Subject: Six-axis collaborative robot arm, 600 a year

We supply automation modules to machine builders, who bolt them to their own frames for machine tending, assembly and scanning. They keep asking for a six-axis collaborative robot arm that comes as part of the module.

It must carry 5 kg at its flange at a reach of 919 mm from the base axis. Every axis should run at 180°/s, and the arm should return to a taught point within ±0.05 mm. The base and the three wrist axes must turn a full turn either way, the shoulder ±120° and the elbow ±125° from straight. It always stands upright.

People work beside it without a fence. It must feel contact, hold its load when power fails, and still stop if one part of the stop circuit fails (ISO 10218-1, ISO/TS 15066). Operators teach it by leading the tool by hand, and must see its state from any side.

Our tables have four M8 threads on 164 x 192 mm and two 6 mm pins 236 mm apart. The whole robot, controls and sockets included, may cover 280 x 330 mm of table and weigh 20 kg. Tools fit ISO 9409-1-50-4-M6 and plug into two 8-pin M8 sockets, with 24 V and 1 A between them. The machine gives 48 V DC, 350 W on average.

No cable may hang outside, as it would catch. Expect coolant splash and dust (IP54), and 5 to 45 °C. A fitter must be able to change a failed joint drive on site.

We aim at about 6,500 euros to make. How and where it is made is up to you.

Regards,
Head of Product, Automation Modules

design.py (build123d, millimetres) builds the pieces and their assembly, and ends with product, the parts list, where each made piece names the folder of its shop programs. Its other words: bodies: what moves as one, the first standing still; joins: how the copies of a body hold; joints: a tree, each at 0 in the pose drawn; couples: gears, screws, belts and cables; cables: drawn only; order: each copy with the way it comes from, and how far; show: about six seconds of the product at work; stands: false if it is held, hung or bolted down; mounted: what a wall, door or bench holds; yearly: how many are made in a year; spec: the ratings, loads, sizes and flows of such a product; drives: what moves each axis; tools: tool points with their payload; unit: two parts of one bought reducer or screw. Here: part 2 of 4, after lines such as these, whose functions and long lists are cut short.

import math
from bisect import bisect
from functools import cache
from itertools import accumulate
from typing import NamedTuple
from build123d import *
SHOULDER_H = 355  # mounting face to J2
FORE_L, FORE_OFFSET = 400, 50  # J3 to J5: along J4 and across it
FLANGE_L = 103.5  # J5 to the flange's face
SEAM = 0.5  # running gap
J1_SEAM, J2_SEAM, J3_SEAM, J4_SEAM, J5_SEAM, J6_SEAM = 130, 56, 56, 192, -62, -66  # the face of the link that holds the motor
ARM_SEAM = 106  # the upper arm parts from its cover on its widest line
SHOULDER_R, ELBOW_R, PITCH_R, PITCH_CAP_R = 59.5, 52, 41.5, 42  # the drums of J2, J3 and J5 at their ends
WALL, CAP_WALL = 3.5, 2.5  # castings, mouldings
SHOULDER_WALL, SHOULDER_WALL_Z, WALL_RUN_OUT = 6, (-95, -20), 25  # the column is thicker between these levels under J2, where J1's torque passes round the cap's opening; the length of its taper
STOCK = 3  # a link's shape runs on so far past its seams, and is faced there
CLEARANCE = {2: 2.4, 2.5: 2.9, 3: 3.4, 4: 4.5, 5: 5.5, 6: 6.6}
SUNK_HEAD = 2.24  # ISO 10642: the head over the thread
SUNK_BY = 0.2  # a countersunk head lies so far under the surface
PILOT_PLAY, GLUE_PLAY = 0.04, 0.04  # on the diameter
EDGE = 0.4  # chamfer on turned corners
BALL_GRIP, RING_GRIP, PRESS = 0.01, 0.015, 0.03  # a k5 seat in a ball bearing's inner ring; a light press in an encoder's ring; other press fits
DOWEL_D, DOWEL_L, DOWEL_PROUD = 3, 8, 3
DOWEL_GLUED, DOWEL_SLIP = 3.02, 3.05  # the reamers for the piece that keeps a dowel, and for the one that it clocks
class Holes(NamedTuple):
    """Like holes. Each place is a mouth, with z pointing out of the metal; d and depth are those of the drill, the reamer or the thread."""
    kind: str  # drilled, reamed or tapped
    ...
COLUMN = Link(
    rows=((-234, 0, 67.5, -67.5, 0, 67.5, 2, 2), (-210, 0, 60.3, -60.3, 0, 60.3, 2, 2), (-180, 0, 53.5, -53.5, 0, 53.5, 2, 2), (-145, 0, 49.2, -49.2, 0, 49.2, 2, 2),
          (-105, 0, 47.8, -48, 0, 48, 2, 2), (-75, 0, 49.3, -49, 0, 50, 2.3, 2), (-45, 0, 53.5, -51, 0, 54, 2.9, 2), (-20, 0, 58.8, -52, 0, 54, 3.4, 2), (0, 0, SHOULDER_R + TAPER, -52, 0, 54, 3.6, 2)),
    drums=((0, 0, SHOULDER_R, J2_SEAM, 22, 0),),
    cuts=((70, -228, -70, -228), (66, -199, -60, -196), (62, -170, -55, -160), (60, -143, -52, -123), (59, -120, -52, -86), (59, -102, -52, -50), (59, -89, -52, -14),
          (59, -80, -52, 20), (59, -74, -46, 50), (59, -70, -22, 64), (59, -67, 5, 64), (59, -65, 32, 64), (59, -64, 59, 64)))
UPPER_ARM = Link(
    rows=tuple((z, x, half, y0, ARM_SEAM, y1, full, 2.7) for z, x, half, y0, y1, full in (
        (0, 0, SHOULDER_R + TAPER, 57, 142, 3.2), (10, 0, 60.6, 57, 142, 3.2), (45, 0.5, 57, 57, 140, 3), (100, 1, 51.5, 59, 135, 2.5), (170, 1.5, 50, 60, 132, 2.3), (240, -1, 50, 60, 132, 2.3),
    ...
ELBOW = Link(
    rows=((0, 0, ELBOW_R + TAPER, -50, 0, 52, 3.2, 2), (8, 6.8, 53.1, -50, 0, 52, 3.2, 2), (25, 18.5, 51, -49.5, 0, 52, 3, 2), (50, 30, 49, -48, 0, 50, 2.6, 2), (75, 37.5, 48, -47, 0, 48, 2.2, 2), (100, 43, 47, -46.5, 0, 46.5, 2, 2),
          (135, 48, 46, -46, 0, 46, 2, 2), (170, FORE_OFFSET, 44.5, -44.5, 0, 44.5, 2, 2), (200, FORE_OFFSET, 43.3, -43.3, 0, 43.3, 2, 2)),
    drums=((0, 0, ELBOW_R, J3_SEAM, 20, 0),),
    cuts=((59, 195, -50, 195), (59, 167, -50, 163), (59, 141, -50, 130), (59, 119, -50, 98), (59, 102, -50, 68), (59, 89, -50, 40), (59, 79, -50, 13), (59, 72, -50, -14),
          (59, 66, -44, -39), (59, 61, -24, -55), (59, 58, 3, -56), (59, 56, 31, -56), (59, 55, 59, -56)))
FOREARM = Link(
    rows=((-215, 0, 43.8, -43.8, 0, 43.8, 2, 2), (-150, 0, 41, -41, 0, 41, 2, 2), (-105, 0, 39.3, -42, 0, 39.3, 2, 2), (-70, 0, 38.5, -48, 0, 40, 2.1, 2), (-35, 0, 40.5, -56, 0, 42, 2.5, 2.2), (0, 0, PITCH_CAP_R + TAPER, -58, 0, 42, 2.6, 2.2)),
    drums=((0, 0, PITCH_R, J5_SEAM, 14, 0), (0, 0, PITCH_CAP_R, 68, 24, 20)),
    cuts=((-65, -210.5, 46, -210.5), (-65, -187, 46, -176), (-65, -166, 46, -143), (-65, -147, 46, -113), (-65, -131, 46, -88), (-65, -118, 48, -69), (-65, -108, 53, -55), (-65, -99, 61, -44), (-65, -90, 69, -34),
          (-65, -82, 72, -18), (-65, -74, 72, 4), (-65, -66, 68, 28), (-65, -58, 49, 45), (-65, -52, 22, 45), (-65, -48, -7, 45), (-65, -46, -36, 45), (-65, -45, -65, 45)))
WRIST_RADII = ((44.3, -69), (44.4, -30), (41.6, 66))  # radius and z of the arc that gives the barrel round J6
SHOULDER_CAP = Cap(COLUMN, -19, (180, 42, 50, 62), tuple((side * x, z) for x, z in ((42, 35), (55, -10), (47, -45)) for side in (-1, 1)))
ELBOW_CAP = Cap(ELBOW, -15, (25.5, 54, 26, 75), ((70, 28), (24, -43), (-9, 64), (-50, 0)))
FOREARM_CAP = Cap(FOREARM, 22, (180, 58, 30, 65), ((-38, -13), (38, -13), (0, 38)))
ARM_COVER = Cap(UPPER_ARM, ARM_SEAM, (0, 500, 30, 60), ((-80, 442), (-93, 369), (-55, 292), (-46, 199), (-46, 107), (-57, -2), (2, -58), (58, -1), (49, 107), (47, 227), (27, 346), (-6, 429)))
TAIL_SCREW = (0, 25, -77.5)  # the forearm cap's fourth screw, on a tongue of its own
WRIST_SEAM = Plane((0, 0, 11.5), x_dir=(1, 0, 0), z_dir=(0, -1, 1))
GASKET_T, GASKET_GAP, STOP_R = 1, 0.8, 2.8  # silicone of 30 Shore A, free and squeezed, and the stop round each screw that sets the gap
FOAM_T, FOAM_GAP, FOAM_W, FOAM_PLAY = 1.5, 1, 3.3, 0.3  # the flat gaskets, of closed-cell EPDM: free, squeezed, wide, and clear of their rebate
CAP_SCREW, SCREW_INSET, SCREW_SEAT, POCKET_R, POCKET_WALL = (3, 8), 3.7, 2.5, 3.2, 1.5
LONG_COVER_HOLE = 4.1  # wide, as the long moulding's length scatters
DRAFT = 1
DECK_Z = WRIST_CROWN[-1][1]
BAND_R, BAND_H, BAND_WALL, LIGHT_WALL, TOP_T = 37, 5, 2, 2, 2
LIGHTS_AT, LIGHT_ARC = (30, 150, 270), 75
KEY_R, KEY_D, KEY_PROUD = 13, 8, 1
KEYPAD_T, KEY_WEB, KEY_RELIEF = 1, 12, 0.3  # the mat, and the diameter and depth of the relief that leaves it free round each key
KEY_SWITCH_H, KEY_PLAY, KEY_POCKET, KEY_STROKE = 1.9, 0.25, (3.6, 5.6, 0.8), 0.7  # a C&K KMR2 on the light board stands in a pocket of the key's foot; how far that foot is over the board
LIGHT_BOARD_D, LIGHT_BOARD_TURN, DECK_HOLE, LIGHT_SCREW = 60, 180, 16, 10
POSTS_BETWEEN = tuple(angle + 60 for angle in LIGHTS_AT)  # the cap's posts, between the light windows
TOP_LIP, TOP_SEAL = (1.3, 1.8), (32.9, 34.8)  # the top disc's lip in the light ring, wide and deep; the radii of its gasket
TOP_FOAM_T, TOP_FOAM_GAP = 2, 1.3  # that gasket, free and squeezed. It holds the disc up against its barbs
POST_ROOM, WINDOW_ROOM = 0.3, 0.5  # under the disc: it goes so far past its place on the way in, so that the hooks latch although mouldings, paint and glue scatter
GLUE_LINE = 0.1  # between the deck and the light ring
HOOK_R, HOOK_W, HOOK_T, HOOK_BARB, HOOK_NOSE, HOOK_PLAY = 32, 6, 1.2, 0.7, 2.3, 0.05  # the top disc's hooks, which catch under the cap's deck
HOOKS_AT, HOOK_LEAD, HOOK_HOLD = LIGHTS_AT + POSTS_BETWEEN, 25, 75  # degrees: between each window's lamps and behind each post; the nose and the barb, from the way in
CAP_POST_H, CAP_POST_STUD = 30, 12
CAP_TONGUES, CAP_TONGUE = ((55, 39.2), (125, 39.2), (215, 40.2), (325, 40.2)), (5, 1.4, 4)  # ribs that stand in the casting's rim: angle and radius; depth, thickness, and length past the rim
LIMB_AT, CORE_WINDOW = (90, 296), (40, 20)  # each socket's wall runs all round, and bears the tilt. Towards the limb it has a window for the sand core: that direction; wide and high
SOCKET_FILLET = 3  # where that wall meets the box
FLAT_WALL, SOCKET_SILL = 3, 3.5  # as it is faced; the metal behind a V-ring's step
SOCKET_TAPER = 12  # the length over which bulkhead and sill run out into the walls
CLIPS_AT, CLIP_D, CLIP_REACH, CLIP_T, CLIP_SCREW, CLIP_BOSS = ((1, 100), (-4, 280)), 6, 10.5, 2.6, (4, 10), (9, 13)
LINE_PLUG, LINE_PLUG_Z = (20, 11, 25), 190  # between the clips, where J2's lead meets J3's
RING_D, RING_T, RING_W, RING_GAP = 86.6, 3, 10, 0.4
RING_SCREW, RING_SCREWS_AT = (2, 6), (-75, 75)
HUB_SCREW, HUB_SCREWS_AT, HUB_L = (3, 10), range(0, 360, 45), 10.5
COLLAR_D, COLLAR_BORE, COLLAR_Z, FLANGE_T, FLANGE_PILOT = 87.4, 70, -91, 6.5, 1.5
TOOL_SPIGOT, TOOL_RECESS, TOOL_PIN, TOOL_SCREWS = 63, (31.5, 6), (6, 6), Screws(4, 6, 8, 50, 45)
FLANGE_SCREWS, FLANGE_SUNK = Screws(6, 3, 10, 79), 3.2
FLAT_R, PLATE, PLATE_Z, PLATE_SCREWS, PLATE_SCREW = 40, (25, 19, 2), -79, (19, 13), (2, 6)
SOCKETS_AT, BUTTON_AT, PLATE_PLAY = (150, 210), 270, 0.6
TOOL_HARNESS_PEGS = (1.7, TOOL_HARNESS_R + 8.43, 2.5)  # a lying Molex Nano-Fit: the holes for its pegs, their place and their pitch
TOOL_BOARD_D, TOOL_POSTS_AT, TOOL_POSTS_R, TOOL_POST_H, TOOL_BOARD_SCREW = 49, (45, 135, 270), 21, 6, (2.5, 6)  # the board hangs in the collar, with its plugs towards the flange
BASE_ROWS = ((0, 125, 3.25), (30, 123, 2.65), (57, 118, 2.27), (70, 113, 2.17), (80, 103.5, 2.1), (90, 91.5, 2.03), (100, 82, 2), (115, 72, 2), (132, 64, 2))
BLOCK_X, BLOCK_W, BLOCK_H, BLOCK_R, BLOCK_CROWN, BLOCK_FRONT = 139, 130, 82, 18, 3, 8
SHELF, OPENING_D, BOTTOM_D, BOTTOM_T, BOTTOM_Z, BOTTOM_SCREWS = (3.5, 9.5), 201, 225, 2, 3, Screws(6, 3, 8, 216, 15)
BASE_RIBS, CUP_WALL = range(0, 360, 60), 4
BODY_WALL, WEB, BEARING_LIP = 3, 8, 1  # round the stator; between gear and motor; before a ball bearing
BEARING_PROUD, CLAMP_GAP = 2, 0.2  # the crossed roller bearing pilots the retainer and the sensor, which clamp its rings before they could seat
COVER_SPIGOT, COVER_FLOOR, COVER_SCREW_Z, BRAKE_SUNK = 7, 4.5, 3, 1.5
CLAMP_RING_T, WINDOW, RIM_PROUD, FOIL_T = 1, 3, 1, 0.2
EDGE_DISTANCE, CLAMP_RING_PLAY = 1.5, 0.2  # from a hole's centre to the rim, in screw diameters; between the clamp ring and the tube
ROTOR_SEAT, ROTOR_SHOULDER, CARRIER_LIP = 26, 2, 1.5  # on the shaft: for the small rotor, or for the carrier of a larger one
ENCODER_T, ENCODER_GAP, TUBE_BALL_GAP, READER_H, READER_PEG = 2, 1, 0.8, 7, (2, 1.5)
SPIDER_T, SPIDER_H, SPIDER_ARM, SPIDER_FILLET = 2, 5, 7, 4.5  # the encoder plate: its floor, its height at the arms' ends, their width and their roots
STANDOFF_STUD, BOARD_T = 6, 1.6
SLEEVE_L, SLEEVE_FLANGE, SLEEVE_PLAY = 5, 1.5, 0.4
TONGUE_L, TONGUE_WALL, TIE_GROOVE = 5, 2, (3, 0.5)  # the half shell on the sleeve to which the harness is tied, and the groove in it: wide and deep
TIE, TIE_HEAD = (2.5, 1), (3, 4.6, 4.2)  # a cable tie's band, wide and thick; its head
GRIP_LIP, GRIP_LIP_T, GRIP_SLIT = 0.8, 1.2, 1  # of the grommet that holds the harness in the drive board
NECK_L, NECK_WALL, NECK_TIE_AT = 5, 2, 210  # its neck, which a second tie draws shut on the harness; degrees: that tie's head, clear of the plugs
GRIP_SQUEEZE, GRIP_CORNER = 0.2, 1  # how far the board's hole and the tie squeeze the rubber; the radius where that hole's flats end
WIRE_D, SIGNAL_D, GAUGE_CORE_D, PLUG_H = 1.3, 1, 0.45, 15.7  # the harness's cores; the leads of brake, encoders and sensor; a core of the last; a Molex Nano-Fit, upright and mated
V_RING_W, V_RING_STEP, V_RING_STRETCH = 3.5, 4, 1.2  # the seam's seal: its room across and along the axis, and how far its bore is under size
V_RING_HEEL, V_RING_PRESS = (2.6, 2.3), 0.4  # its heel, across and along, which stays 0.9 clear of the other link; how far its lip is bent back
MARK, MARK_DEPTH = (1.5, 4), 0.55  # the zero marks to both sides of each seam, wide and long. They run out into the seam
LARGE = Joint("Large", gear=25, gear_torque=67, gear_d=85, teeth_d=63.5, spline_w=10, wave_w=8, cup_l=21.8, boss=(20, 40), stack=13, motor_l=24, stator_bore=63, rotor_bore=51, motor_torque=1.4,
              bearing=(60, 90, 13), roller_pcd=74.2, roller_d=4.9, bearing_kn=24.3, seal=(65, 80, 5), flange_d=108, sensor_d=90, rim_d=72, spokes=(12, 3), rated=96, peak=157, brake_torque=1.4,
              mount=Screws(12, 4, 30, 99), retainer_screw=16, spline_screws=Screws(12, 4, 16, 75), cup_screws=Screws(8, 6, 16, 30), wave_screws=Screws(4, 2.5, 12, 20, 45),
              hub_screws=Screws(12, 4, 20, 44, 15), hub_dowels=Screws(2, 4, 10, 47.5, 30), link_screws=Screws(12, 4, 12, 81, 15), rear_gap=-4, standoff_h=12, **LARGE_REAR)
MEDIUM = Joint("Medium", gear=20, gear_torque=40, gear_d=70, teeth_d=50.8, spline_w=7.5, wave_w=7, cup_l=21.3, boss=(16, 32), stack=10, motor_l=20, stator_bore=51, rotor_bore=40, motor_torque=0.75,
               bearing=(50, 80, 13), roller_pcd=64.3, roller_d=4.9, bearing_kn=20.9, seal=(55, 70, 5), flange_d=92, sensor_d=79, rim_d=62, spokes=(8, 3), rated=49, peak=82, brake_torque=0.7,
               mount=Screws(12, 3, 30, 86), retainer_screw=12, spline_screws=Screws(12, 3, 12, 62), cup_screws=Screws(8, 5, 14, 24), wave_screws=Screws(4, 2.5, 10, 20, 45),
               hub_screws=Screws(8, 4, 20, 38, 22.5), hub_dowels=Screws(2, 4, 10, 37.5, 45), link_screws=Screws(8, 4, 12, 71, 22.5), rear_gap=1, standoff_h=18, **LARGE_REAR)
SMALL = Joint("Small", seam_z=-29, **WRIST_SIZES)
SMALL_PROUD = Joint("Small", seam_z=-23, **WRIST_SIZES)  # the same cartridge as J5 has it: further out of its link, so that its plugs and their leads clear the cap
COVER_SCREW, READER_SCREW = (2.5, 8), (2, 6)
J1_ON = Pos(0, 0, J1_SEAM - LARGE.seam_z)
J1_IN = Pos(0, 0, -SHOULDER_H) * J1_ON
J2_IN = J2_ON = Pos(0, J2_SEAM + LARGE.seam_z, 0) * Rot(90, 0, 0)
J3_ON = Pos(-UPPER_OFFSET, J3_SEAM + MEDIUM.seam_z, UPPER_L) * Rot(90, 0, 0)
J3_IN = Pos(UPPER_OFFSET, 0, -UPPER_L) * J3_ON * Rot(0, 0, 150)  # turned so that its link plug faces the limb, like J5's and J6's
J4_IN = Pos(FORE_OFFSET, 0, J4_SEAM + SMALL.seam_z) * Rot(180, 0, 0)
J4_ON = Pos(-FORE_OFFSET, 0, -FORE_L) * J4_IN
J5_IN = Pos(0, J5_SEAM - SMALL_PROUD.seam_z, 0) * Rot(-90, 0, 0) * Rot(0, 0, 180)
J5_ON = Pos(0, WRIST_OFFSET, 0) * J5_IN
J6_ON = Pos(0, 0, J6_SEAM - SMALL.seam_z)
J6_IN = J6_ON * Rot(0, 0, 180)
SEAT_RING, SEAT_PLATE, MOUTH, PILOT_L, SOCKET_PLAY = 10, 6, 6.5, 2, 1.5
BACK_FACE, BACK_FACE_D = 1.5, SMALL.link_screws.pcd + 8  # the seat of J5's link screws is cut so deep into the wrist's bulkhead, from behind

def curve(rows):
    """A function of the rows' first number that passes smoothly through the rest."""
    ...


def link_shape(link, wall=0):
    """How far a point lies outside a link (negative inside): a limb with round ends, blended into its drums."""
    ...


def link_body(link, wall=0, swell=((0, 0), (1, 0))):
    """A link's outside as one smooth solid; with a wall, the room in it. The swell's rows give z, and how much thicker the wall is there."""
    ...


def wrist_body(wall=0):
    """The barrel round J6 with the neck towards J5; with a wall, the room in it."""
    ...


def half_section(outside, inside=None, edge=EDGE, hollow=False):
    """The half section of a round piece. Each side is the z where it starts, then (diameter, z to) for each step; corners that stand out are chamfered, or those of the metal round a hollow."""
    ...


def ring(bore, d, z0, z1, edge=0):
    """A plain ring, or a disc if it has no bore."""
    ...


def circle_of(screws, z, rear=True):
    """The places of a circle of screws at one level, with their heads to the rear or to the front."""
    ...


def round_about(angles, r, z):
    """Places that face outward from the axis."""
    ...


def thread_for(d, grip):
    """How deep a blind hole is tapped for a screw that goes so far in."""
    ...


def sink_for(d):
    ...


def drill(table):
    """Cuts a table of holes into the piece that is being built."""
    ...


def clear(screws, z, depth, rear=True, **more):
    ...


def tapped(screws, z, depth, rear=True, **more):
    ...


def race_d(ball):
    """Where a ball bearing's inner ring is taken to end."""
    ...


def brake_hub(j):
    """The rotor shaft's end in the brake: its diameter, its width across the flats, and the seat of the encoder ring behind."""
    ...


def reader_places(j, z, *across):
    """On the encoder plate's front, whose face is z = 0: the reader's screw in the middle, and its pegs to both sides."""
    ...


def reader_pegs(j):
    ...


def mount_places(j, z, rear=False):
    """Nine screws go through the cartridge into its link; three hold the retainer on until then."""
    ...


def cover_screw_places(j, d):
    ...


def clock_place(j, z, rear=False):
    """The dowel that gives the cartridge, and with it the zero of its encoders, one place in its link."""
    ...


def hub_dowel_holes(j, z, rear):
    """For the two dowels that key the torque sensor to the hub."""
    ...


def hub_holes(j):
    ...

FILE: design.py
@cache
def make_hub(j):
    end = j.clamp_z - 0.2
    with BuildPart() as hub:
        revolve(half_section((j.flange_z, (j.bearing[0] - 0.02, -j.shoulder), (j.seal[0], j.lip - j.shoulder), (j.boss[1], j.cup_z), (j.boss[0] - 0.02, end)),
                             (j.flange_z, (j.tube[1], j.tube_z), (j.tube[0] - PRESS, j.cup_z - 1), (j.tube[0] + 0.4, end)), 0.3), Axis.Z)
        under_lip = hub.edges().filter_by(GeomType.CIRCLE).filter_by_position(Axis.Z, -j.shoulder - 0.01, -j.shoulder + 0.01)
        fillet(under_lip.sort_by(SortBy.RADIUS)[0], j.lip_r)  # as large as the bearing's chamfer allows
        drill(hub_holes(j))
    return hub.part


def hub_screw_z(j):
    return j.face_z + RIM_PROUD + j.hub_screws.d + 0.2


def dowel_place(j, z, rear=False):
    return circle_of(j.link_screws._replace(count=1, start=0), z, rear)


def sensor_holes(j):
    recess = j.face_z + RIM_PROUD
    return [clear(j.hub_screws, recess, j.flange_z - recess, rear=False, bore=(2 * j.hub_screws.d, hub_screw_z(j) - recess)), tapped(j.link_screws, j.face_z, j.sensor_t, rear=False),
            Holes("reamed", dowel_place(j, j.face_z), DOWEL_GLUED, j.sensor_t), hub_dowel_holes(j, j.flange_z - CLAMP_GAP, True)]


def window_arc(j):
    """The middle radius of the windows between the spokes, and the angles at which each starts and ends. The spokes stand between the link screws."""
    (count, width), r = j.spokes, (j.rim_d - WINDOW) / 2
    half = math.degrees(math.asin((width + WINDOW) / 2 / r))
    return r, [(360 * k / count + half, 360 * (k + 1) / count - half) for k in range(count)]


@cache
def make_torque_sensor(j):
    (r, windows), back = window_arc(j), j.flange_z - CLAMP_GAP
    with BuildPart() as sensor:  # of steel, quenched and tempered to 30 HRC in the bar, as its spokes bear the link's tilt as well as its torque
        revolve(half_section((j.face_z, (j.sensor_d - PILOT_PLAY, j.sensor_z), (j.seal[0], j.bearing_z), (j.bearing[0] - 0.02, back)),
                             (j.face_z, (j.rim_d + 0.6, j.face_z + RIM_PROUD), (j.tube[0], j.face_z + RIM_PROUD + SLEEVE_L), (j.hub_screws.pcd - 2 * j.hub_screws.d - 2, back))), Axis.Z)
        with BuildSketch(Plane.XY.offset(j.face_z)):
            for start, end in windows:
                SlotArc(Edge.make_circle(r, start_angle=start, end_angle=end), WINDOW)
        extrude(amount=j.sensor_t, mode=Mode.SUBTRACT)
        drill(sensor_holes(j))
    return sensor.part


def shaft_holes(j):
    grip = j.wave_screws.length - (j.shaft_z - j.wave_z)
    return [tapped(j.wave_screws, j.shaft_z, thread_for(j.wave_screws.d, grip), rear=False, blind=True)]


def flats_z(j):
    return j.back_z


@cache
def make_rotor_shaft(j):
    d, flats, seat = brake_hub(j)
    end, shoulder = j.ring_z + ENCODER_T, j.rotor_z - CARRIER_LIP * (j.rotor_bore > ROTOR_SEAT)
    with BuildPart() as shaft:
        revolve(half_section((j.shaft_z, (j.front_ball[0] + BALL_GRIP, j.motor_z), (race_d(j.front_ball), j.stator_z), (ROTOR_SEAT + 2 * ROTOR_SHOULDER, shoulder), (ROTOR_SEAT - GLUE_PLAY, j.rear_z - 1),
                              (race_d(j.rear_ball), j.rear_z), (j.rear_ball[0] + BALL_GRIP, j.rear_z + j.rear_ball[2]), (d, j.ring_z), (seat + RING_GRIP, end)), (j.shaft_z, (j.shaft_bore, end)), 0.3), Axis.Z)
        with BuildSketch(Plane.XY.offset(flats_z(j))):
            with GridLocations(0, flats + 2, 1, 2):
                Rectangle(d, 2)
        extrude(amount=end - flats_z(j), mode=Mode.SUBTRACT)
        drill(shaft_holes(j))
    return shaft.part


@cache
def make_rotor_carrier(j):
    front = j.rotor_z - CARRIER_LIP
    with BuildPart() as carrier:
        revolve(half_section((front, (j.rotor_bore + 2 * ROTOR_SHOULDER, j.rotor_z), (j.rotor_bore - GLUE_PLAY, j.rotor_end)),
                             (front, (ROTOR_SEAT, j.stack_z + j.stack / 2 + 2), (j.rotor_bore - 6, j.rotor_end)), 0.3), Axis.Z)
    return carrier.part


def core_spread(d, count):
    """How far from their middle so many cores lie."""
    return 0.52 * d / math.sin(math.pi / count) if count > 1 else 0


def harness_d(j):
    return round(2 * core_spread(WIRE_D, len(j.cores)) + WIRE_D, 1)


def harness_hole(j, z=0, over=0):
    """The drive board's hole for the grommet, or an outline so much over it. Its two flats bear the harness's twist."""
    with BuildSketch(Plane.XY.offset(z)) as hole:
        Circle((j.board[1] + over) / 2)
        Rectangle(2 * j.board[1], j.hole_flats + over, mode=Mode.INTERSECT)
        fillet([v for v in hole.vertices() if abs(v.Y) > 1], GRIP_CORNER + over / 2)
    return hole.sketch


def neck_d(j):
    return j.grommet_bore + 2 * NECK_WALL


NECK_Z = BOARD_T + GRIP_LIP_T
NECK_TIE_Z = NECK_Z + NECK_L / 2


@cache
def make_harness_grommet(j):
    (width, depth), end = TIE_GROOVE, NECK_Z + NECK_L
    with BuildPart() as grommet:  # the harness is laid in through the slit, and the tie on the neck draws that shut. No stock grommet has this neck and these flats
        extrude(harness_hole(j, -GRIP_LIP_T, 2 * GRIP_LIP), GRIP_LIP_T)
        chamfer(grommet.edges().group_by(Axis.Z)[0], GRIP_LIP_T / 2)
        extrude(harness_hole(j, 0, GRIP_SQUEEZE), BOARD_T)
        extrude(harness_hole(j, BOARD_T, 2 * GRIP_LIP), GRIP_LIP_T)
        revolve(half_section((NECK_Z, (neck_d(j), NECK_TIE_Z - width / 2), (neck_d(j) - 2 * depth, NECK_TIE_Z + width / 2), (neck_d(j), end)), edge=0), Axis.Z)
        Hole(j.grommet_bore / 2)
        chamfer(grommet.edges(Select.LAST).filter_by(GeomType.CIRCLE), EDGE)
        Box(j.board[1], GRIP_SLIT, 2 * end, align=(Align.MIN, Align.CENTER, Align.CENTER), mode=Mode.SUBTRACT)
    return grommet.part


@cache
def make_grommet_tie(j):
    (width, thick), held = TIE, neck_d(j) / 2 - TIE_GROOVE[1] - GRIP_SQUEEZE
    with BuildPart() as tie:  # drawn tight in the neck's groove, with 20 N, and cut off
        with BuildSketch():
            Circle(held + thick)
            Circle(held, mode=Mode.SUBTRACT)
        extrude(amount=width / 2, both=True)
        with Locations((neck_d(j) / 2 + 0.1, 0)):
            Box(*TIE_HEAD, align=(Align.MIN, Align.CENTER, Align.CENTER))
    return tie.part


def cover_floor_z(j):
    """The front of the floor under the brake; in the large joint it lies inside the stator's end turns."""
    return min(j.cover_z, j.back_z - COVER_FLOOR)


def rear_cover_holes(j):
    d, length = COVER_SCREW
    return [tapped(j.brake_screws, j.back_z, j.back_z - cover_floor_z(j)), tapped(j.posts, j.rim_z, j.rim_z - j.cover_z),
            Holes("tapped", cover_screw_places(j, j.gear_d), d, thread_for(d, length + SUNK_BY - BODY_WALL), blind=True)]


@cache
def make_rear_cover(j):
    (angle, r), dish = j.lead_way[0], [(j.stator_bore, j.cover_z)] * (cover_floor_z(j) < j.cover_z)
    with BuildPart() as cover:  # its recess centres the brake. The notch is open, so that the motor's lead goes in with its plug on
        revolve(half_section((j.rear_z, (j.rear_ball[1] + 6, cover_floor_z(j)), *dish, (j.gear_d, j.cover_z + COVER_SPIGOT), (j.body_d - 0.4, j.rim_z)),
                             (j.rear_z, (j.rear_ball[1], j.back_z - BEARING_LIP), (race_d(j.rear_ball) + 1.5, j.back_z), (j.brake[0] + PILOT_PLAY, j.rim_z))), Axis.Z)
        with BuildSketch(Plane.XY.offset(j.rim_z).rotated((0, 0, angle))):
            SlotCenterPoint((j.body_d / 2, 0), (r, 0), j.lead_notch)
        extrude(amount=j.rear_z - j.rim_z, mode=Mode.SUBTRACT)
        drill(rear_cover_holes(j))
    return cover.part


def spider_holes(j):
    return [clear(j.posts, 0, SPIDER_H, rear=False), Holes("tapped", reader_places(j, 0, 0), READER_SCREW[0], SPIDER_T), Holes("reamed", reader_pegs(j), READER_PEG[0], SPIDER_T)]


def spider_outline(j):
    """A disc with three arms, which run out past the rim; the plugs under the board stand between them."""
    with BuildSketch() as outline:
        Circle(j.spider_d / 2)
        with PolarLocations(j.posts.pcd / 2, j.posts.count, j.posts.start):
            Rectangle(24, SPIDER_ARM)
        fillet([v for v in outline.vertices() if abs(math.hypot(v.X, v.Y) - j.spider_d / 2) < 0.01 and abs(v.Y) > 0.01], SPIDER_FILLET)
    return outline.sketch


def spider_section(j):
    pad = j.post_af + 1
    return half_section((0, (j.posts.pcd + pad, SPIDER_H)), (0, (j.tube_ball[1] + 0.01, SPIDER_T), (j.posts.pcd - pad, SPIDER_H)), 0.3)


@cache
def make_encoder_plate(j):
    with BuildPart() as plate:  # it holds the tube's bearing and the reader, so that nothing else lies between reader and ring; the drive board stands on its arms
        revolve(spider_section(j), Axis.Z)
        extrude(spider_outline(j), SPIDER_H, mode=Mode.INTERSECT)
        drill(spider_holes(j))
    return plate.part


@cache
def make_cable_tube(j):
    with BuildPart() as tube:  # ground steel tube, hard-chromed for the seal; the steps take the output encoder's ring and the rear bearing
        revolve(half_section((j.tube_z, (j.tube[0], j.output_ring_z), (j.ring_seat + RING_GRIP, j.tube_ball_z), (j.tube_ball[0] + BALL_GRIP / 2, j.tube_end)), (j.tube_z, (j.tube[1], j.tube_end)), 0.3), Axis.Z)
    return tube.part


def tongue_d(j):
    return harness_d(j) + SLEEVE_PLAY + 2 * TONGUE_WALL


def sleeve_section(j):
    end = SLEEVE_FLANGE + TONGUE_L
    return half_section((-SLEEVE_L, (j.tube[0] + 0.06, 0), (j.tube[0] + 3, SLEEVE_FLANGE), (tongue_d(j), end)), (-SLEEVE_L, (harness_d(j) + SLEEVE_PLAY, end)), 0.4)


TIE_Z = SLEEVE_FLANGE + TONGUE_L / 2


@cache
def make_sleeve(j):
    width, depth = TIE_GROOVE
    with BuildPart() as sleeve:  # in the torque sensor. The harness and the sensor's lead are tied into its tongue, and so turn with the output
        revolve(sleeve_section(j), Axis.Z)
        add(ring(tongue_d(j) - 2 * depth, tongue_d(j) + 1, TIE_Z - width / 2, TIE_Z + width / 2), mode=Mode.SUBTRACT)
        with Locations((0, 0, SLEEVE_FLANGE)):
            Box(tongue_d(j), 2 * tongue_d(j), TONGUE_L, align=(Align.MIN, Align.CENTER, Align.MIN), mode=Mode.SUBTRACT)
    return sleeve.part


@cache
def make_cable_tie(j):
    (width, thick), back, front = TIE, tongue_d(j) / 2 - TIE_GROOVE[1], harness_d(j) / 2
    x, y = front * math.sqrt(1 - (front / back) ** 2), front * front / back
    with BuildPart() as tie:  # drawn tight round the tongue and the harness, and cut off
        with BuildSketch() as held:
            with BuildLine():
                ThreePointArc((0, back), (-back, 0), (0, -back))
                Line((0, -back), (x, -y))
                ThreePointArc((x, -y), (front, 0), (x, y))
                Line((x, y), (0, back))
            make_face()
        extrude(offset(held.sketch, thick, mode=Mode.PRIVATE) - held.sketch, width / 2, both=True)
        with Locations((-back - TIE_GROOVE[1] - 0.1, 0)):
            Box(*TIE_HEAD, align=(Align.MAX, Align.CENTER, Align.CENTER))
    return tie.part


@cache
def make_clamp_ring(j):
    with BuildPart() as clamp:  # under the heads of the flexspline's screws. It lies on the boss, and its rim stands clear of the diaphragm
        with BuildSketch():
            Circle(j.cup_screws.pcd / 2 + EDGE_DISTANCE * j.cup_screws.d)
            Circle(j.tube[0] / 2 + CLAMP_RING_PLAY, mode=Mode.SUBTRACT)
            with PolarLocations(j.cup_screws.pcd / 2, j.cup_screws.count):
                Circle(CLEARANCE[j.cup_screws.d] / 2, mode=Mode.SUBTRACT)
        extrude(amount=CLAMP_RING_T)
    return clamp.part


@cache
def make_drive_board(j):
    d, (angle, r), (radial, across) = j.board[0], j.lead_way[1], j.board_notch
    with BuildPart() as board:  # the motor's lead comes up through the notch in its edge, and is plugged in from above
        with BuildSketch():
            Circle(d / 2)
            add(harness_hole(j), mode=Mode.SUBTRACT)
            with PolarLocations(j.posts.pcd / 2, j.posts.count, j.posts.start):
                Circle(j.posts.d / 2 + 0.1, mode=Mode.SUBTRACT)
            with Locations(Rot(0, 0, angle) * Pos(r - radial / 2, 0)):
                RectangleRounded(d / 4, across, 1.2, align=(Align.MIN, Align.CENTER), mode=Mode.SUBTRACT)
        extrude(amount=BOARD_T)
    return board.part


# ---- What a cartridge needs of the two links, about its own axis
def hollow(steps):
    with BuildPart() as room:
        revolve(half_section(steps, edge=0.5, hollow=True), Axis.Z)
    return room.part


def seat_steps(j):
    """The bore that takes the cartridge, from the face that is cut first."""
    if j.seam_z > 0:
        return -2, (j.flange_d + 10, 0), (j.body_d, j.seam_z + SEAT_PLATE + 0.5)
    return j.seam_z - STOCK - 1, (j.flange_d + 40, j.seam_z), (j.flange_d + 2 * V_RING_W, j.seam_z + V_RING_STEP), (j.flange_d + 1, 0), (j.body_d, SEAT_RING + 0.5)


def seat_metal(j, d):
    """What stands in a link's room, out to a diameter, to give the cartridge its seat."""
    if j.seam_z > 0:
        return [ring(0, d, 0, j.seam_z + SEAT_PLATE)]
    return [ring(0, d, j.seam_z - 2 * STOCK, j.seam_z + MOUTH), ring(0, d, -1.5, SEAT_RING)]


def seat_holes(j, at):
    places, grip = [at * p for p in mount_places(j, 0)[0]], j.mount.length + j.retainer_z
    return [Holes("tapped", places, j.mount.d, thread_for(j.mount.d, grip), blind=True) if j.seam_z > 0 else Holes("tapped", places, j.mount.d, SEAT_RING),
            Holes("reamed", [at * p for p in clock_place(j, 0)], DOWEL_SLIP, DOWEL_PROUD + 1, blind=True)]


def cut_seat(j, at):
    if j.seam_z > 0:
        add(at * ring(0, j.flange_d + 40, j.seam_z - STOCK - 1, j.seam_z), mode=Mode.SUBTRACT)
        add(at * ring(0, j.flange_d, 0, j.seam_z + 1, 0.5))
    add(at * hollow(seat_steps(j)), mode=Mode.SUBTRACT)


def bulkhead_z(j):
    """Where the heads of the screws into the torque sensor bear."""
    return j.face_z - j.grip


def eye_d(j):
    return j.rim_d - 6


def spigot_z(j):
    """Where the spigot ends that stands round a small cartridge's sensor and carries the V-ring."""
    return max(j.face_z + PILOT_L, j.seam_z - SEAM + V_RING_HEEL[1] + 0.5)


def socket_floor_z(j):
    """It clears the heads of the cartridge's screws."""
    return j.retainer_z - j.mount.d - 1.5


def output_steps(j):
    """The bore that takes the torque sensor, up to the face that is cut first."""
    eye, rim = (bulkhead_z(j) - 2, (eye_d(j), j.face_z)), j.seam_z - SEAM
    if j.seam_z > 0:
        return *eye, (j.sensor_d, socket_floor_z(j)), (j.flange_d + SOCKET_PLAY, rim - V_RING_STEP), (j.flange_d + 2 * V_RING_W, rim), (j.flange_d + 40, rim + STOCK + 1)
    return *eye, (j.sensor_d, spigot_z(j)), (j.flange_d + 10, spigot_z(j) + 2)


def output_holes(j, at, **more):
    thick = j.face_z - bulkhead_z(j)
    return [Holes("drilled", [at * p for p in circle_of(j.link_screws, j.face_z)], CLEARANCE[j.link_screws.d], thick, **more),
            Holes("reamed", [at * p for p in dowel_place(j, j.face_z, True)], DOWEL_SLIP, thick)]


def cup_metal(j, top):
    """The bulkhead and the wall of the base's socket, in which J1's cartridge turns."""
    foot = bulkhead_z(j) - 1.5
    r = (j.flange_d + SOCKET_PLAY) / 2 + CUP_WALL - 0.6
    with BuildPart() as cup:
        with Locations((0, 0, foot)):
            Cone(r, r + (top - foot) * math.tan(math.radians(1.5)), top - foot, align=(Align.CENTER, Align.CENTER, Align.MIN))
    return cup.part


def mark_at(at, j, turn, r, driven=False, back=0):
    """Where a zero mark starts: on a link's face at a seam, with z out of that face and x out through the skin, which lies at a radius."""
    return at * Rot(0, 0, turn) * Pos(round(r + MARK[0] / 2 - MARK_DEPTH, 1), 0, j.seam_z - (SEAM + back) * driven) * Rot(0 if driven else 180, 0, 0)


def half_width(link, z):
    return curve(link.rows)(z)[1]

MARKS = {  # each pair stands in line when the arm points straight up
    "base": [mark_at(J1_ON, LARGE, 0, curve(BASE_ROWS)(J1_SEAM)[0], True)],
    "column": [mark_at(J2_IN, LARGE, 180, SHOULDER_R), mark_at(J1_IN, LARGE, 0, half_width(COLUMN, J1_SEAM - SHOULDER_H + MARK[1]))],
    "upper arm": [mark_at(J2_ON, LARGE, 180, SHOULDER_R, True), mark_at(J3_ON, MEDIUM, 180, ELBOW_R, True)],
    "elbow": [mark_at(J3_IN, MEDIUM, 30, ELBOW_R), mark_at(J4_IN, SMALL, 270, half_width(ELBOW, J4_SEAM))],
    "forearm": [mark_at(J5_IN, SMALL_PROUD, 180, PITCH_R), mark_at(J4_ON, SMALL, 270, half_width(FOREARM, J4_SEAM - FORE_L + RING_W + MARK[1]), True, RING_W)],
    "wrist": [mark_at(J6_IN, SMALL, 270, WRIST_RADII[0][0]), mark_at(J5_ON, SMALL_PROUD, 0, PITCH_R, True)],
    "flange": [mark_at(J6_ON, SMALL, 90, COLLAR_D / 2, True)]}


def cut_marks(link):
    add([at * u_shape(MARK[0] / 2, 1, -MARK[1], 0, 4) for at in MARKS[link]], mode=Mode.SUBTRACT)


# ---- Caps, their gaskets and their screws
def cap_plane(cap):
    turn = math.radians(cap.tail[0])
    return Plane((0, cap.level, 0), x_dir=(math.sin(turn), 0, math.cos(turn)), z_dir=(0, cap.level, 0))


@cache
def past_seam(cap, gap=0):
    """All that lies on the cap's side, from so far beyond the casting's rim."""
    _, start, r, angle = cap.tail
    with BuildPart() as side:
        with BuildSketch(Plane.XZ):
            with BuildLine():
                flat = Line((-150, gap), (start, gap))
                curl = JernArc(flat @ 1, (1, 0), r - gap, angle)
                rise = PolarLine(curl @ 1, 100, angle)
                Polyline(rise @ 1, (-150, (rise @ 1).Y), flat @ 0)
            make_face()
        extrude(amount=150, both=True)
    return cap_plane(cap) * side.part


@cache
def screw_spots(cap):
    """On the casting's rim at each screw: z points along the screw to its head, x out through the skin."""
    outside, plane, spots = link_shape(cap.link), cap_plane(cap), []
    _, start, r, _ = cap.tail
    for x, z in cap.screws:
        spot = Vector(x, cap.level, z)
        for _ in range(4):
            off = outside(*spot)
            slope = Vector(outside(*(spot + (0.1, 0, 0))) - off, 0, outside(*(spot + (0, 0, 0.1))) - off) * 10
            spot -= slope.normalized() * ((off + SCREW_INSET) / slope.length)
        curl = max(plane.to_local_coords(spot).X + 2 - start, 0)
        spot = Vector(round(spot.X, 1), cap.level, round(spot.Z, 1)) + plane.z_dir * round(r - math.sqrt(r * r - curl * curl), 1)
        spots.append(Plane(spot, x_dir=slope, z_dir=plane.z_dir).location)
    return spots


TAIL_SPOT = Plane(TAIL_SCREW, x_dir=(0, 0, -1), z_dir=(0, 1, 0)).location


def cap_screw_places(cap):
    return [at * Pos(0, 0, GASKET_GAP + SCREW_SEAT) for at in screw_spots(cap) + [TAIL_SPOT] * (cap is FOREARM_CAP)]


def rim_holes(cap):
    d, length = CAP_SCREW
    return [Holes("tapped", screw_spots(cap) + [TAIL_SPOT] * (cap is FOREARM_CAP), d, thread_for(d, length - SCREW_SEAT - GASKET_GAP), blind=True)]


def u_shape(r, z0, z1, flare=DRAFT, reach=25):
    """A round end with two flanks that run off along x; it widens from z0 to z1."""
    with BuildPart() as shape:
        for z in (z0, z1):
            with BuildSketch(Plane.XY.offset(z)):
                SlotCenterPoint((reach / 2, 0), (reach, 0), 2 * (r + abs(z - z0) * math.tan(math.radians(flare))))
        loft()
    return shape.part


@cache
def rim_boss():
    """Under each cap screw. It runs out into the wall."""
    r = POCKET_R + POCKET_WALL
    with BuildPart() as boss:
        for z, back in ((4, 0), (-9, 0), (-26, 12)):
            with BuildSketch(Plane.XY.offset(z)):
                SlotCenterPoint((back + 6, 0), (back + 12, 0), 2 * r - 0.4)
        loft(ruled=True)
    return boss.part


def bossed_room(cap, *swell):
    return link_body(cap.link, WALL, *swell).cut(*[at * rim_boss() for at in screw_spots(cap)])


def cap_pockets(cap):
    """The screws' pockets and holes."""
    slot, well, places = u_shape(POCKET_R, 0, 60), u_shape(POCKET_R, 0, 20, reach=0.5), cap_screw_places(cap)
    hole = ring(0, LONG_COVER_HOLE if cap is ARM_COVER else CLEARANCE[CAP_SCREW[0]], -SCREW_SEAT - 1.5, 1)
    return [at * (slot if k < len(cap.screws) else well) for k, at in enumerate(places)] + [at * hole for at in places]


def cap_stops(cap):
    """The feet round the screws, on which a cap stands on the casting."""
    return [(at * u_shape(STOP_R, -1.5, GASKET_GAP + 1, reach=0.5)) & past_seam(cap) for at in screw_spots(cap)]


def tail_well():
    """The tube in the forearm cap that reaches down to the tongue."""
    return TAIL_SPOT * u_shape(POCKET_R + POCKET_WALL - 0.3, 0, 13.6, reach=0.5)


@cache
def cap_room(cap):
    boss = u_shape(POCKET_R + POCKET_WALL - 0.1, -3, 60)
    return link_body(cap.link, CAP_WALL).cut(*[at * boss for at in screw_spots(cap)])


@cache
def make_cap(cap):
    with BuildPart() as piece:
        add(link_body(cap.link))
        add(past_seam(cap, GASKET_GAP), mode=Mode.INTERSECT)
        add(cap_room(cap), mode=Mode.SUBTRACT)
        add(cap_stops(cap))
        if cap is FOREARM_CAP:
            add(tail_well())
        add(cap_pockets(cap), mode=Mode.SUBTRACT)
    return piece.part


def gasket_sheet(cap):
    over = (GASKET_T - GASKET_GAP) / 2
    return past_seam(cap, -over) - past_seam(cap, GASKET_GAP + over)


@cache
def make_cap_gasket(cap):
    with BuildPart() as gasket:  # it passes each screw on the inner side
        add(link_body(cap.link))
        add(gasket_sheet(cap), mode=Mode.INTERSECT)
        add(bossed_room(cap), mode=Mode.SUBTRACT)
        add([at * u_shape(STOP_R + 0.15, -3, 4, 0, 6) for at in screw_spots(cap)], mode=Mode.SUBTRACT)
    return gasket.part


# ---- Column
@cache
def column_room():
    (low, high), more = SHOULDER_WALL_Z, SHOULDER_WALL - WALL
    swell = (low - WALL_RUN_OUT, 0), (low, more), (high, more), (high + WALL_RUN_OUT, 0)
    return bossed_room(SHOULDER_CAP, swell).cut(*[at * metal for at in (J1_IN, J2_IN) for metal in seat_metal(LARGE, 140)])


@cache
def make_column():
    with BuildPart() as column:  # hardened to T6 before it is machined, for the stress at the cap's opening
        add(link_body(COLUMN))
        add([past_seam(SHOULDER_CAP), column_room()], mode=Mode.SUBTRACT)
        cut_seat(LARGE, J1_IN)
        cut_seat(LARGE, J2_IN)
        cut_marks("column")
        drill(seat_holes(LARGE, J1_IN) + seat_holes(LARGE, J2_IN) + rim_holes(SHOULDER_CAP))
    return column.part


# ---- Upper arm
def clip_spots():
    return [Plane((x, ARM_COVER.level, z), x_dir=(1, 0, 0), z_dir=(0, 1, 0)).location for x, z in CLIPS_AT]


def clip_eye(x, z):
    return Vector(x + CLIP_REACH, ARM_SEAM + CLIP_D / 2 + 1.2, z)


LINE_PLUG_AT = Vector((CLIPS_AT[0][0] + CLIPS_AT[1][0]) / 2 + CLIP_REACH, ARM_SEAM + LINE_PLUG[1] / 2, LINE_PLUG_Z)


def clip_holes():
    d, length = CLIP_SCREW
    return [Holes("tapped", clip_spots(), d, thread_for(d, length - CLIP_T), blind=True)]


def socket_wall_r(j):
    return (j.flange_d + SOCKET_PLAY) / 2 + CUP_WALL


def sill_z(j):
    return j.seam_z - SEAM - V_RING_STEP - SOCKET_SILL


def socket_metal(j):
    """The bulkhead and the sill round the mouth, which run out from a socket's wall into the box."""
    r = socket_wall_r(j) - 0.1
    with BuildPart() as metal:
        with BuildSketch(Plane.XZ) as profile:
            Polygon((0, bulkhead_z(j)), (r + SOCKET_TAPER, bulkhead_z(j)), (r, socket_floor_z(j)), (r, sill_z(j)), (r + SOCKET_TAPER, j.seam_z + 1), (0, j.seam_z + 1), align=None)
            fillet(profile.vertices().group_by(Axis.X)[1], 2 * SOCKET_FILLET)
        revolve(axis=Axis.Z)
    return metal.part


def core_window(j):
    """Through a socket's wall along x, midway between its floor and its sill."""
    with BuildPart() as window:
        with BuildSketch(Plane.YZ.offset(j.sensor_d / 2 - 5)), Locations((0, (socket_floor_z(j) + sill_z(j)) / 2)):
            SlotOverall(*CORE_WINDOW)
        extrude(amount=20)
    return window.part


@cache
def upper_arm_room():
    sockets = [(at * Rot(0, 0, turn), j) for at, turn, j in zip((J2_ON, J3_ON), LIMB_AT, (LARGE, MEDIUM))]
    with BuildPart() as room:
        add(link_body(UPPER_ARM, WALL))
        add(past_seam(ARM_COVER, -FLAT_WALL), mode=Mode.SUBTRACT)
        for at, j in sockets:
            with Locations(at * Rot(0, 0, 180)):
                Cylinder(socket_wall_r(j), 100, mode=Mode.SUBTRACT)
        fillet(room.faces().filter_by(GeomType.CYLINDER).edges().filter_by(GeomType.BSPLINE), SOCKET_FILLET)
        add([at * Rot(0, 0, 180) * socket_metal(j) for at, j in sockets], mode=Mode.SUBTRACT)
        add([at * rim_boss() for at in screw_spots(ARM_COVER)] + [at * u_shape(CLIP_BOSS[0] / 2, -CLIP_BOSS[1], 0, 5, 0.5) for at in clip_spots()], mode=Mode.SUBTRACT)
        add([at * core_window(j) for at, j in sockets])
    return room.part


@cache
def make_upper_arm():
    with BuildPart() as arm:
        add(link_body(UPPER_ARM))
        add([past_seam(ARM_COVER), upper_arm_room()], mode=Mode.SUBTRACT)
        add([J2_ON * hollow(output_steps(LARGE)), J3_ON * hollow(output_steps(MEDIUM))], mode=Mode.SUBTRACT)
        cut_marks("upper arm")
        drill(output_holes(LARGE, J2_ON) + output_holes(MEDIUM, J3_ON) + rim_holes(ARM_COVER) + clip_holes())
    return arm.part


# ---- Elbow housing
@cache
def elbow_room():
    return bossed_room(ELBOW_CAP).cut(*[J3_IN * metal for metal in seat_metal(MEDIUM, 130)], *[J4_IN * metal for metal in seat_metal(SMALL, 100)])


@cache
def make_elbow_housing():
    with BuildPart() as elbow:
        add(link_body(ELBOW))
        add([past_seam(ELBOW_CAP), elbow_room()], mode=Mode.SUBTRACT)
        cut_seat(MEDIUM, J3_IN)
        cut_seat(SMALL, J4_IN)
        cut_marks("elbow")
        drill(seat_holes(MEDIUM, J3_IN) + seat_holes(SMALL, J4_IN) + rim_holes(ELBOW_CAP))
    return elbow.part


# ---- Forearm, with its hub and ring; about J4's cartridge
SLEEVE_Z, SLEEVE_D = SMALL.seam_z - SEAM, RING_D - 2 * RING_T
RING_Z = SLEEVE_Z - RING_W / 2


def sleeve_steps():
    return SLEEVE_Z - HUB_L - WALL - 1, (SMALL.flange_d - 6, SLEEVE_Z - HUB_L), (SMALL.flange_d, SLEEVE_Z), (RING_D + 20, SLEEVE_Z + STOCK + 1)


def ring_screw_places(d, halves=(0, 180)):
    return round_about([half + angle for half in halves for angle in RING_SCREWS_AT], d / 2, RING_Z)


def sleeve_holes():
    thick, placed = (SLEEVE_D - SMALL.flange_d) / 2, lambda places: [J4_ON * at for at in places]
    return [Holes("drilled", placed(round_about(HUB_SCREWS_AT, SLEEVE_D / 2, RING_Z)), CLEARANCE[HUB_SCREW[0]], thick, sink=sink_for(HUB_SCREW[0])),
            Holes("tapped", placed(ring_screw_places(SLEEVE_D)), RING_SCREW[0], thick)]


@cache
def forearm_room():
    with BuildPart() as tongue:
        with BuildSketch(Plane.YZ):
            _, y, z = TAIL_SCREW
            Polygon((y, z + 4.5), (y - 9, z + 4.5), (y - 9, z - 5), (y + 14, z - 34), (y + 14, z - 11), (y, z - 6.5), align=None)
        extrude(amount=4.5, both=True)
    return bossed_room(FOREARM_CAP).cut(*[J5_IN * metal for metal in seat_metal(SMALL_PROUD, 81)], J4_ON * ring(0, 100, SLEEVE_Z - HUB_L - WALL, 0), tongue.part)


@cache
def make_forearm():
    with BuildPart() as forearm:
        add(link_body(FOREARM))
        add([past_seam(FOREARM_CAP), forearm_room()], mode=Mode.SUBTRACT)
        cut_seat(SMALL_PROUD, J5_IN)
        add([J4_ON * hollow(sleeve_steps()), J4_ON * ring(SLEEVE_D, 110, SLEEVE_Z - RING_W, 0)], mode=Mode.SUBTRACT)
        cut_marks("forearm")
        drill(seat_holes(SMALL, J5_IN) + sleeve_holes() + rim_holes(FOREARM_CAP))
    return forearm.part


def forearm_hub_holes():
    j, end, (d, length) = SMALL, SLEEVE_Z - HUB_L, HUB_SCREW
    return [clear(j.link_screws, end, j.face_z - end, rear=False, bore=(6, bulkhead_z(j) - end)), Holes("reamed", dowel_place(j, j.face_z, True), DOWEL_SLIP, j.face_z - end),
            Holes("tapped", round_about(HUB_SCREWS_AT, j.flange_d / 2, RING_Z), d, thread_for(d, length + SUNK_BY - (SLEEVE_D - j.flange_d) / 2), blind=True)]


@cache
def make_forearm_hub():
    j, end = SMALL, SLEEVE_Z - HUB_L
    with BuildPart() as hub:
        revolve(half_section((end, (j.flange_d - 0.02, j.face_z + PILOT_L)), (end, (eye_d(j), j.face_z), (j.sensor_d, j.face_z + PILOT_L)), 0.5), Axis.Z)
        drill(forearm_hub_holes())
    return hub.part


def ring_half_holes():
    return [Holes("drilled", [Pos(0, 0, -RING_Z) * at for at in ring_screw_places(RING_D, (0,))], CLEARANCE[RING_SCREW[0]], RING_T, sink=sink_for(RING_SCREW[0]))]


RING_ARC = 180 - math.degrees(2 * RING_GAP / (RING_D - RING_T))


@cache
def make_ring_half():
    with BuildPart() as half:
        with BuildSketch(Plane.XZ.rotated((0, 0, -RING_ARC / 2))):
            with Locations(((RING_D - RING_T) / 2, 0)):
                Rectangle(RING_T, RING_W)
        revolve(axis=Axis.Z, revolution_arc=RING_ARC)
        drill(ring_half_holes())
    return half.part


# ---- Wrist housing and its top; z runs up J6 from the level of J5
def past_wrist_seam(gap=0):
    return WRIST_SEAM.offset(gap) * Solid.make_box(200, 260, 150, Plane((-100, -130, 0)))


@cache
def wrist_room():
    return wrist_body(WALL).cut(*[J6_IN * metal for metal in seat_metal(SMALL, 85)], J5_ON * ring(0, 100, bulkhead_z(SMALL) - BACK_FACE, 0))


@cache
def make_wrist_housing():
    j = SMALL_PROUD
    with BuildPart() as wrist:
        add(wrist_body())
        add([past_wrist_seam(), wrist_room(), J5_ON * ring(0, 100, j.seam_z - SEAM, 0)], mode=Mode.SUBTRACT)
        add(J5_ON * ring(0, j.flange_d, j.seam_z - SEAM - 1, spigot_z(j), 0.5))
        add([J5_ON * hollow(output_steps(j)), J5_ON * ring(0, BACK_FACE_D, bulkhead_z(j) - BACK_FACE - 1, bulkhead_z(j))], mode=Mode.SUBTRACT)
        cut_seat(SMALL, J6_IN)
        cut_marks("wrist")
        drill(seat_holes(SMALL, J6_IN) + output_holes(j, J5_ON))
    return wrist.part


def arcs(angles, arc, r0, r1, z0, z1, lean=0.1):
    """Pieces of a low round wall, with draft."""
    with BuildPart() as wall:
        with BuildSketch(Plane.XZ.rotated((0, 0, -arc / 2))):
            Polygon((r0, z0), (r1, z0), (r1 - lean, z1), (r0 + lean, z1), align=None)
        revolve(axis=Axis.Z, revolution_arc=arc)
    return [Rot(0, 0, angle) * wall.part for angle in angles]


CAP_POST_Z = J6_IN.position.Z + SMALL.top_z


def cap_post_places(z):
    return [J6_IN * at for at in circle_of(SMALL.posts, z - J6_IN.position.Z)]


def wrist_cap_outside():
    posts = arcs(POSTS_BETWEEN, 120 - LIGHT_ARC, BAND_R - BAND_WALL, BAND_R, DECK_Z - 1, DECK_Z + BAND_H - POST_ROOM)
    holes = [at * ring(0, CLEARANCE[SMALL.posts.d], -1, 6) for at in cap_post_places(CAP_POST_Z + CAP_POST_H)]
    with BuildPart() as slot:  # for a hook of the top disc; it widens upward
        with BuildSketch(Plane.XY.offset(DECK_Z - CAP_WALL)), Locations((HOOK_R + HOOK_PLAY, 0)):
            Rectangle(HOOK_T + HOOK_BARB + 0.3, HOOK_W + 0.4, align=(Align.MAX, Align.CENTER))
        extrude(amount=CAP_WALL + 1, taper=-3)
    return wrist_body().fuse(*posts).cut(*holes, *[Rot(0, 0, angle) * slot.part for angle in HOOKS_AT], ring(0, DECK_HOLE, DECK_Z - CAP_WALL - 1, DECK_Z + 1))


def wrist_cap_room():
    return wrist_body(CAP_WALL).cut(*[at * ring(0, 7, 0, 3) for at in cap_post_places(CAP_POST_Z + CAP_POST_H)])


def wrist_cap_tongues():
    """Ribs down the cap's wall whose tapered ends stand in the casting's rim, and take a push from the side off the standoffs."""
    depth, thick, length = CAP_TONGUE
    for angle, r in CAP_TONGUES:
        foot = WRIST_SEAM.origin.Z + r * math.sin(math.radians(angle)) - length
        with BuildPart() as rib:
            for z in (foot, DECK_Z):
                with BuildSketch(Plane.XY.offset(z).rotated((0, 0, angle))):
                    with Locations((r, 0)):
                        Rectangle(*[size + (z - foot) * math.tan(math.radians(DRAFT)) for size in (2 * depth, thick)])
            loft()
            add(past_wrist_seam(FOAM_GAP) + Solid.make_cone(r - 0.6, r + 0.6, 2 * length, Plane.XY.offset(foot)), mode=Mode.INTERSECT)
            add(wrist_body(1), mode=Mode.INTERSECT)
        yield rib.part


@cache
def make_wrist_cap():
    with BuildPart() as cap:
        add(wrist_cap_outside())
        add(past_wrist_seam(FOAM_GAP), mode=Mode.INTERSECT)
        add(wrist_cap_room(), mode=Mode.SUBTRACT)
        add(list(wrist_cap_tongues()))
    return cap.part


@cache
def make_wrist_gasket():
    plane = WRIST_SEAM.offset(FOAM_GAP / 2)
    with BuildPart() as gasket:  # the cap's standoffs set its gap
        extrude(section(wrist_body(), plane, mode=Mode.PRIVATE), FOAM_T / 2, both=True)
        extrude(section(wrist_body(WALL), plane, mode=Mode.PRIVATE), FOAM_T, both=True, mode=Mode.SUBTRACT)
    return gasket.part


@cache
def make_light_ring():
    r, ledge = BAND_R - BAND_WALL - 0.15, BAND_H - GLUE_LINE - TOP_FOAM_GAP
    with BuildPart() as light:  # behind the windows it is lower, for the top disc's gasket
        with BuildSketch(Plane.XZ):
            Polygon((r - LIGHT_WALL, 0), (r, 0), (r - 0.1, ledge), (r - LIGHT_WALL + 0.1, ledge), align=None)
        revolve(axis=Axis.Z)
        add(arcs(LIGHTS_AT, LIGHT_ARC - 0.5, r - 1, r + 1, 0, ledge))
        add(arcs(LIGHTS_AT, LIGHT_ARC - 0.5, BAND_R - BAND_WALL, BAND_R, 0, BAND_H - GLUE_LINE - WINDOW_ROOM))
    return light.part


@cache
def make_top_gasket():
    with BuildPart() as gasket:
        with BuildSketch():
            Circle(TOP_SEAL[1])
            Circle(TOP_SEAL[0], mode=Mode.SUBTRACT)
        extrude(amount=TOP_FOAM_T)
    return gasket.part


def key_places(z=0):
    return [Rot(0, 0, angle) * Pos(KEY_R, 0, z) for angle in LIGHTS_AT]


def key_reliefs():
    return [at * ring(0, KEY_WEB, -1, KEY_RELIEF) for at in key_places()]


HOOK_Z = -BAND_H - CAP_WALL  # under the top disc: the deck's underside
BARB_Z = HOOK_Z - HOOK_BARB / math.tan(math.radians(HOOK_HOLD))


def top_hook():
    """A hand presses the disc home, and a blade twisted in the seam frees one hook after the other."""
    end, tip, lead = HOOK_Z - HOOK_NOSE, HOOK_R + HOOK_BARB, HOOK_BARB + 0.1
    with BuildPart() as hook:
        with BuildSketch(Plane.XZ):
            Polygon((HOOK_R, 0.5), (HOOK_R - HOOK_T, 0.5), (HOOK_R - HOOK_T + 0.2, end), (tip - lead, end), (tip, end + lead / math.tan(math.radians(HOOK_LEAD))), (tip, BARB_Z), (HOOK_R, HOOK_Z), align=None)
        extrude(amount=HOOK_W, both=True)
        with BuildSketch(Plane.YZ.offset(HOOK_R)):
            Polygon((-HOOK_W / 2, 0.5), (0.2 - HOOK_W / 2, end), (HOOK_W / 2 - 0.2, end), (HOOK_W / 2, 0.5), align=None)
        extrude(amount=2 * HOOK_T, both=True, mode=Mode.INTERSECT)
    return hook.part


@cache
def make_top_disc():
    r, lip, (wide, deep) = BAND_R - 0.1, BAND_R - BAND_WALL - LIGHT_WALL - 0.2, TOP_LIP
    with BuildPart() as disc:
        with BuildSketch(Plane.XZ):
            Polygon((0, 0), (lip - wide, 0), (lip - wide + 0.1, -deep), (lip - 0.2, -deep), (lip, 0), (r, 0), (r - 0.05, TOP_T - 1), (r - 1.5, TOP_T), (0, TOP_T), align=None)
        revolve(axis=Axis.Z)
        add([Rot(0, 0, angle) * top_hook() for angle in HOOKS_AT])
        add([at * ring(0, KEY_D + 0.4, -1, TOP_T + 1) for at in key_places()] + key_reliefs(), mode=Mode.SUBTRACT)
    return disc.part


@cache
def make_keypad():
    with BuildPart() as keypad:  # a switch clicks 0.2 after its key meets it. A harder push goes through the key's foot into the board, while the key still stands proud
        add(ring(0, 2 * KEY_R + KEY_WEB + 2.4, -KEYPAD_T, 0))
        add([at * ring(0, KEY_D, -0.5, TOP_T + KEY_PROUD, 0.4) for at in key_places()])
        add([at * ring(0, KEY_D, BOARD_T + KEY_STROKE - BAND_H, -0.5, 0.2) for at in key_places()])
        with BuildSketch(Plane.XY.offset(BOARD_T - BAND_H)), Locations(*key_places()):
            RectangleRounded(*KEY_POCKET)
        extrude(amount=KEY_SWITCH_H + KEY_PLAY, mode=Mode.SUBTRACT)
    return keypad.part


def round_board(d, posts, screw):
    with BuildPart() as board:
        with BuildSketch():
            Circle(d / 2)
            with Locations(*posts):
                Circle(screw / 2 + 0.1, mode=Mode.SUBTRACT)
        extrude(amount=BOARD_T)
    return board.part


@cache
def make_light_board():
    return round_board(LIGHT_BOARD_D, circle_of(SMALL.posts, 0), SMALL.posts.d)


# ---- Tool collar and flange; z as in the wrist
def flat_places(angles, r=FLAT_R):
    """On the collar's flats, with x round the collar and z outward."""
    return [Rot(0, 0, angle) * Plane((r, 0, PLATE_Z), x_dir=(0, 1, 0), z_dir=(1, 0, 0)).location for angle in angles]


def grid(size, z=0):
    return [Pos(x * size[0] / 2, y * size[1] / 2, z) for x in (-1, 1) for y in (-1, 1)]


def flange_dowel(z, up):
    return circle_of(FLANGE_SCREWS._replace(count=1, start=90), z, up)


TOOL_POST_Z = J6_ON.position.Z + bulkhead_z(SMALL)
TOOL_BOARD_AT = Pos(0, 0, TOOL_POST_Z - TOOL_POST_H) * Rot(180, 0, 0)


def tool_post_places(z):
    """In the tool board's own frame, which is upside down."""
    return [Rot(0, 0, -angle) * Pos(TOOL_POSTS_R, 0, z) for angle in TOOL_POSTS_AT]

def collar_holes():
    d, length = PLATE_SCREW
    flats, wall = flat_places((*SOCKETS_AT, BUTTON_AT)), FLAT_R - COLLAR_BORE / 2 + 1.5
    return [*output_holes(SMALL, J6_ON), tapped(FLANGE_SCREWS, COLLAR_Z, thread_for(3, FLANGE_SCREWS.length - FLANGE_T + FLANGE_SUNK), rear=False, blind=True),
            Holes("reamed", flange_dowel(COLLAR_Z, False), DOWEL_GLUED, DOWEL_L - DOWEL_PROUD + 1, blind=True), Holes("drilled", flats[:2], 13, wall), Holes("drilled", flats[2:], 16.5, wall),
            Holes("tapped", [at * corner for at in flats for corner in grid(PLATE_SCREWS)], d, thread_for(d, length + SUNK_BY - PLATE[2]), blind=True),
            Holes("tapped", [J6_ON * Rot(0, 0, angle) * Pos(TOOL_POSTS_R, 0, SMALL.face_z) for angle in TOOL_POSTS_AT], TOOL_BOARD_SCREW[0], SMALL.face_z - bulkhead_z(SMALL))]


@cache
def make_tool_collar():
    j, z = SMALL, J6_ON.position.Z
    top = z + j.face_z + PILOT_L
    with BuildPart() as collar:
        revolve(half_section((COLLAR_Z, (COLLAR_D, J6_SEAM - SEAM), (j.flange_d, top)), (COLLAR_Z, (COLLAR_BORE, z + bulkhead_z(j)), (eye_d(j), z + j.face_z), (j.sensor_d, top)), 0.5), Axis.Z)
        with Locations(*flat_places((*SOCKETS_AT, BUTTON_AT))):
            Box(COLLAR_D, PLATE[1] + PLATE_PLAY, 10, align=(Align.CENTER, Align.CENTER, Align.MIN), mode=Mode.SUBTRACT)
        cut_marks("flange")
        drill(collar_holes())
    return collar.part


def flange_holes():
    face = -FLANGE_L
    return [tapped(TOOL_SCREWS, face, TOOL_SCREWS.length, rear=False, blind=True), Holes("reamed", circle_of(TOOL_SCREWS._replace(count=1, start=0), face, False), TOOL_PIN[0], TOOL_PIN[1] + 1, blind=True),
            clear(FLANGE_SCREWS, COLLAR_Z - FLANGE_T, FLANGE_T, rear=False, bore=(6, FLANGE_SUNK)), Holes("reamed", flange_dowel(COLLAR_Z, True), DOWEL_SLIP, DOWEL_PROUD + 1, blind=True)]


@cache
def make_tool_flange():
    face, back = -FLANGE_L, COLLAR_Z + FLANGE_PILOT
    with BuildPart() as flange:
        revolve(half_section((face, (TOOL_SPIGOT - 0.02, COLLAR_Z - FLANGE_T), (COLLAR_D, COLLAR_Z), (COLLAR_BORE - PILOT_PLAY, back)), (face, (TOOL_RECESS[0], face + TOOL_RECESS[1]), (0, back)), 0.5), Axis.Z)
        drill(flange_holes())
    return flange.part


def collar_plate_holes():
    return [Holes("drilled", grid(PLATE_SCREWS, PLATE[2]), CLEARANCE[PLATE_SCREW[0]], PLATE[2], sink=round(SUNK_HEAD * PLATE_SCREW[0] + 0.1, 1))]


@cache
def make_collar_plate(hole):
    with BuildPart() as plate:
        with BuildSketch():
            RectangleRounded(*PLATE[:2], 2)
            Circle(hole / 2 + 0.1, mode=Mode.SUBTRACT)
        extrude(amount=PLATE[2])
        drill(collar_plate_holes())
    return plate.part


@cache
def make_tool_board():
    d, x, pitch = TOOL_HARNESS_PEGS
    with BuildPart() as board:
        add(round_board(TOOL_BOARD_D, tool_post_places(0), TOOL_BOARD_SCREW[0]))
        with Locations((x, 0)), GridLocations(0, pitch, 1, 2):
            Hole(d / 2)
    return board.part


# ---- Base
FACE = Plane.YZ.offset(BLOCK_X)  # the connector block's face: x along y, y upward
PANEL, PLATE_SEAT, REBATE = FACE.location, BOTTOM_Z + BOTTOM_T, FOAM_W + FOAM_PLAY  # both plates seat on metal, and their gaskets lie in rebates
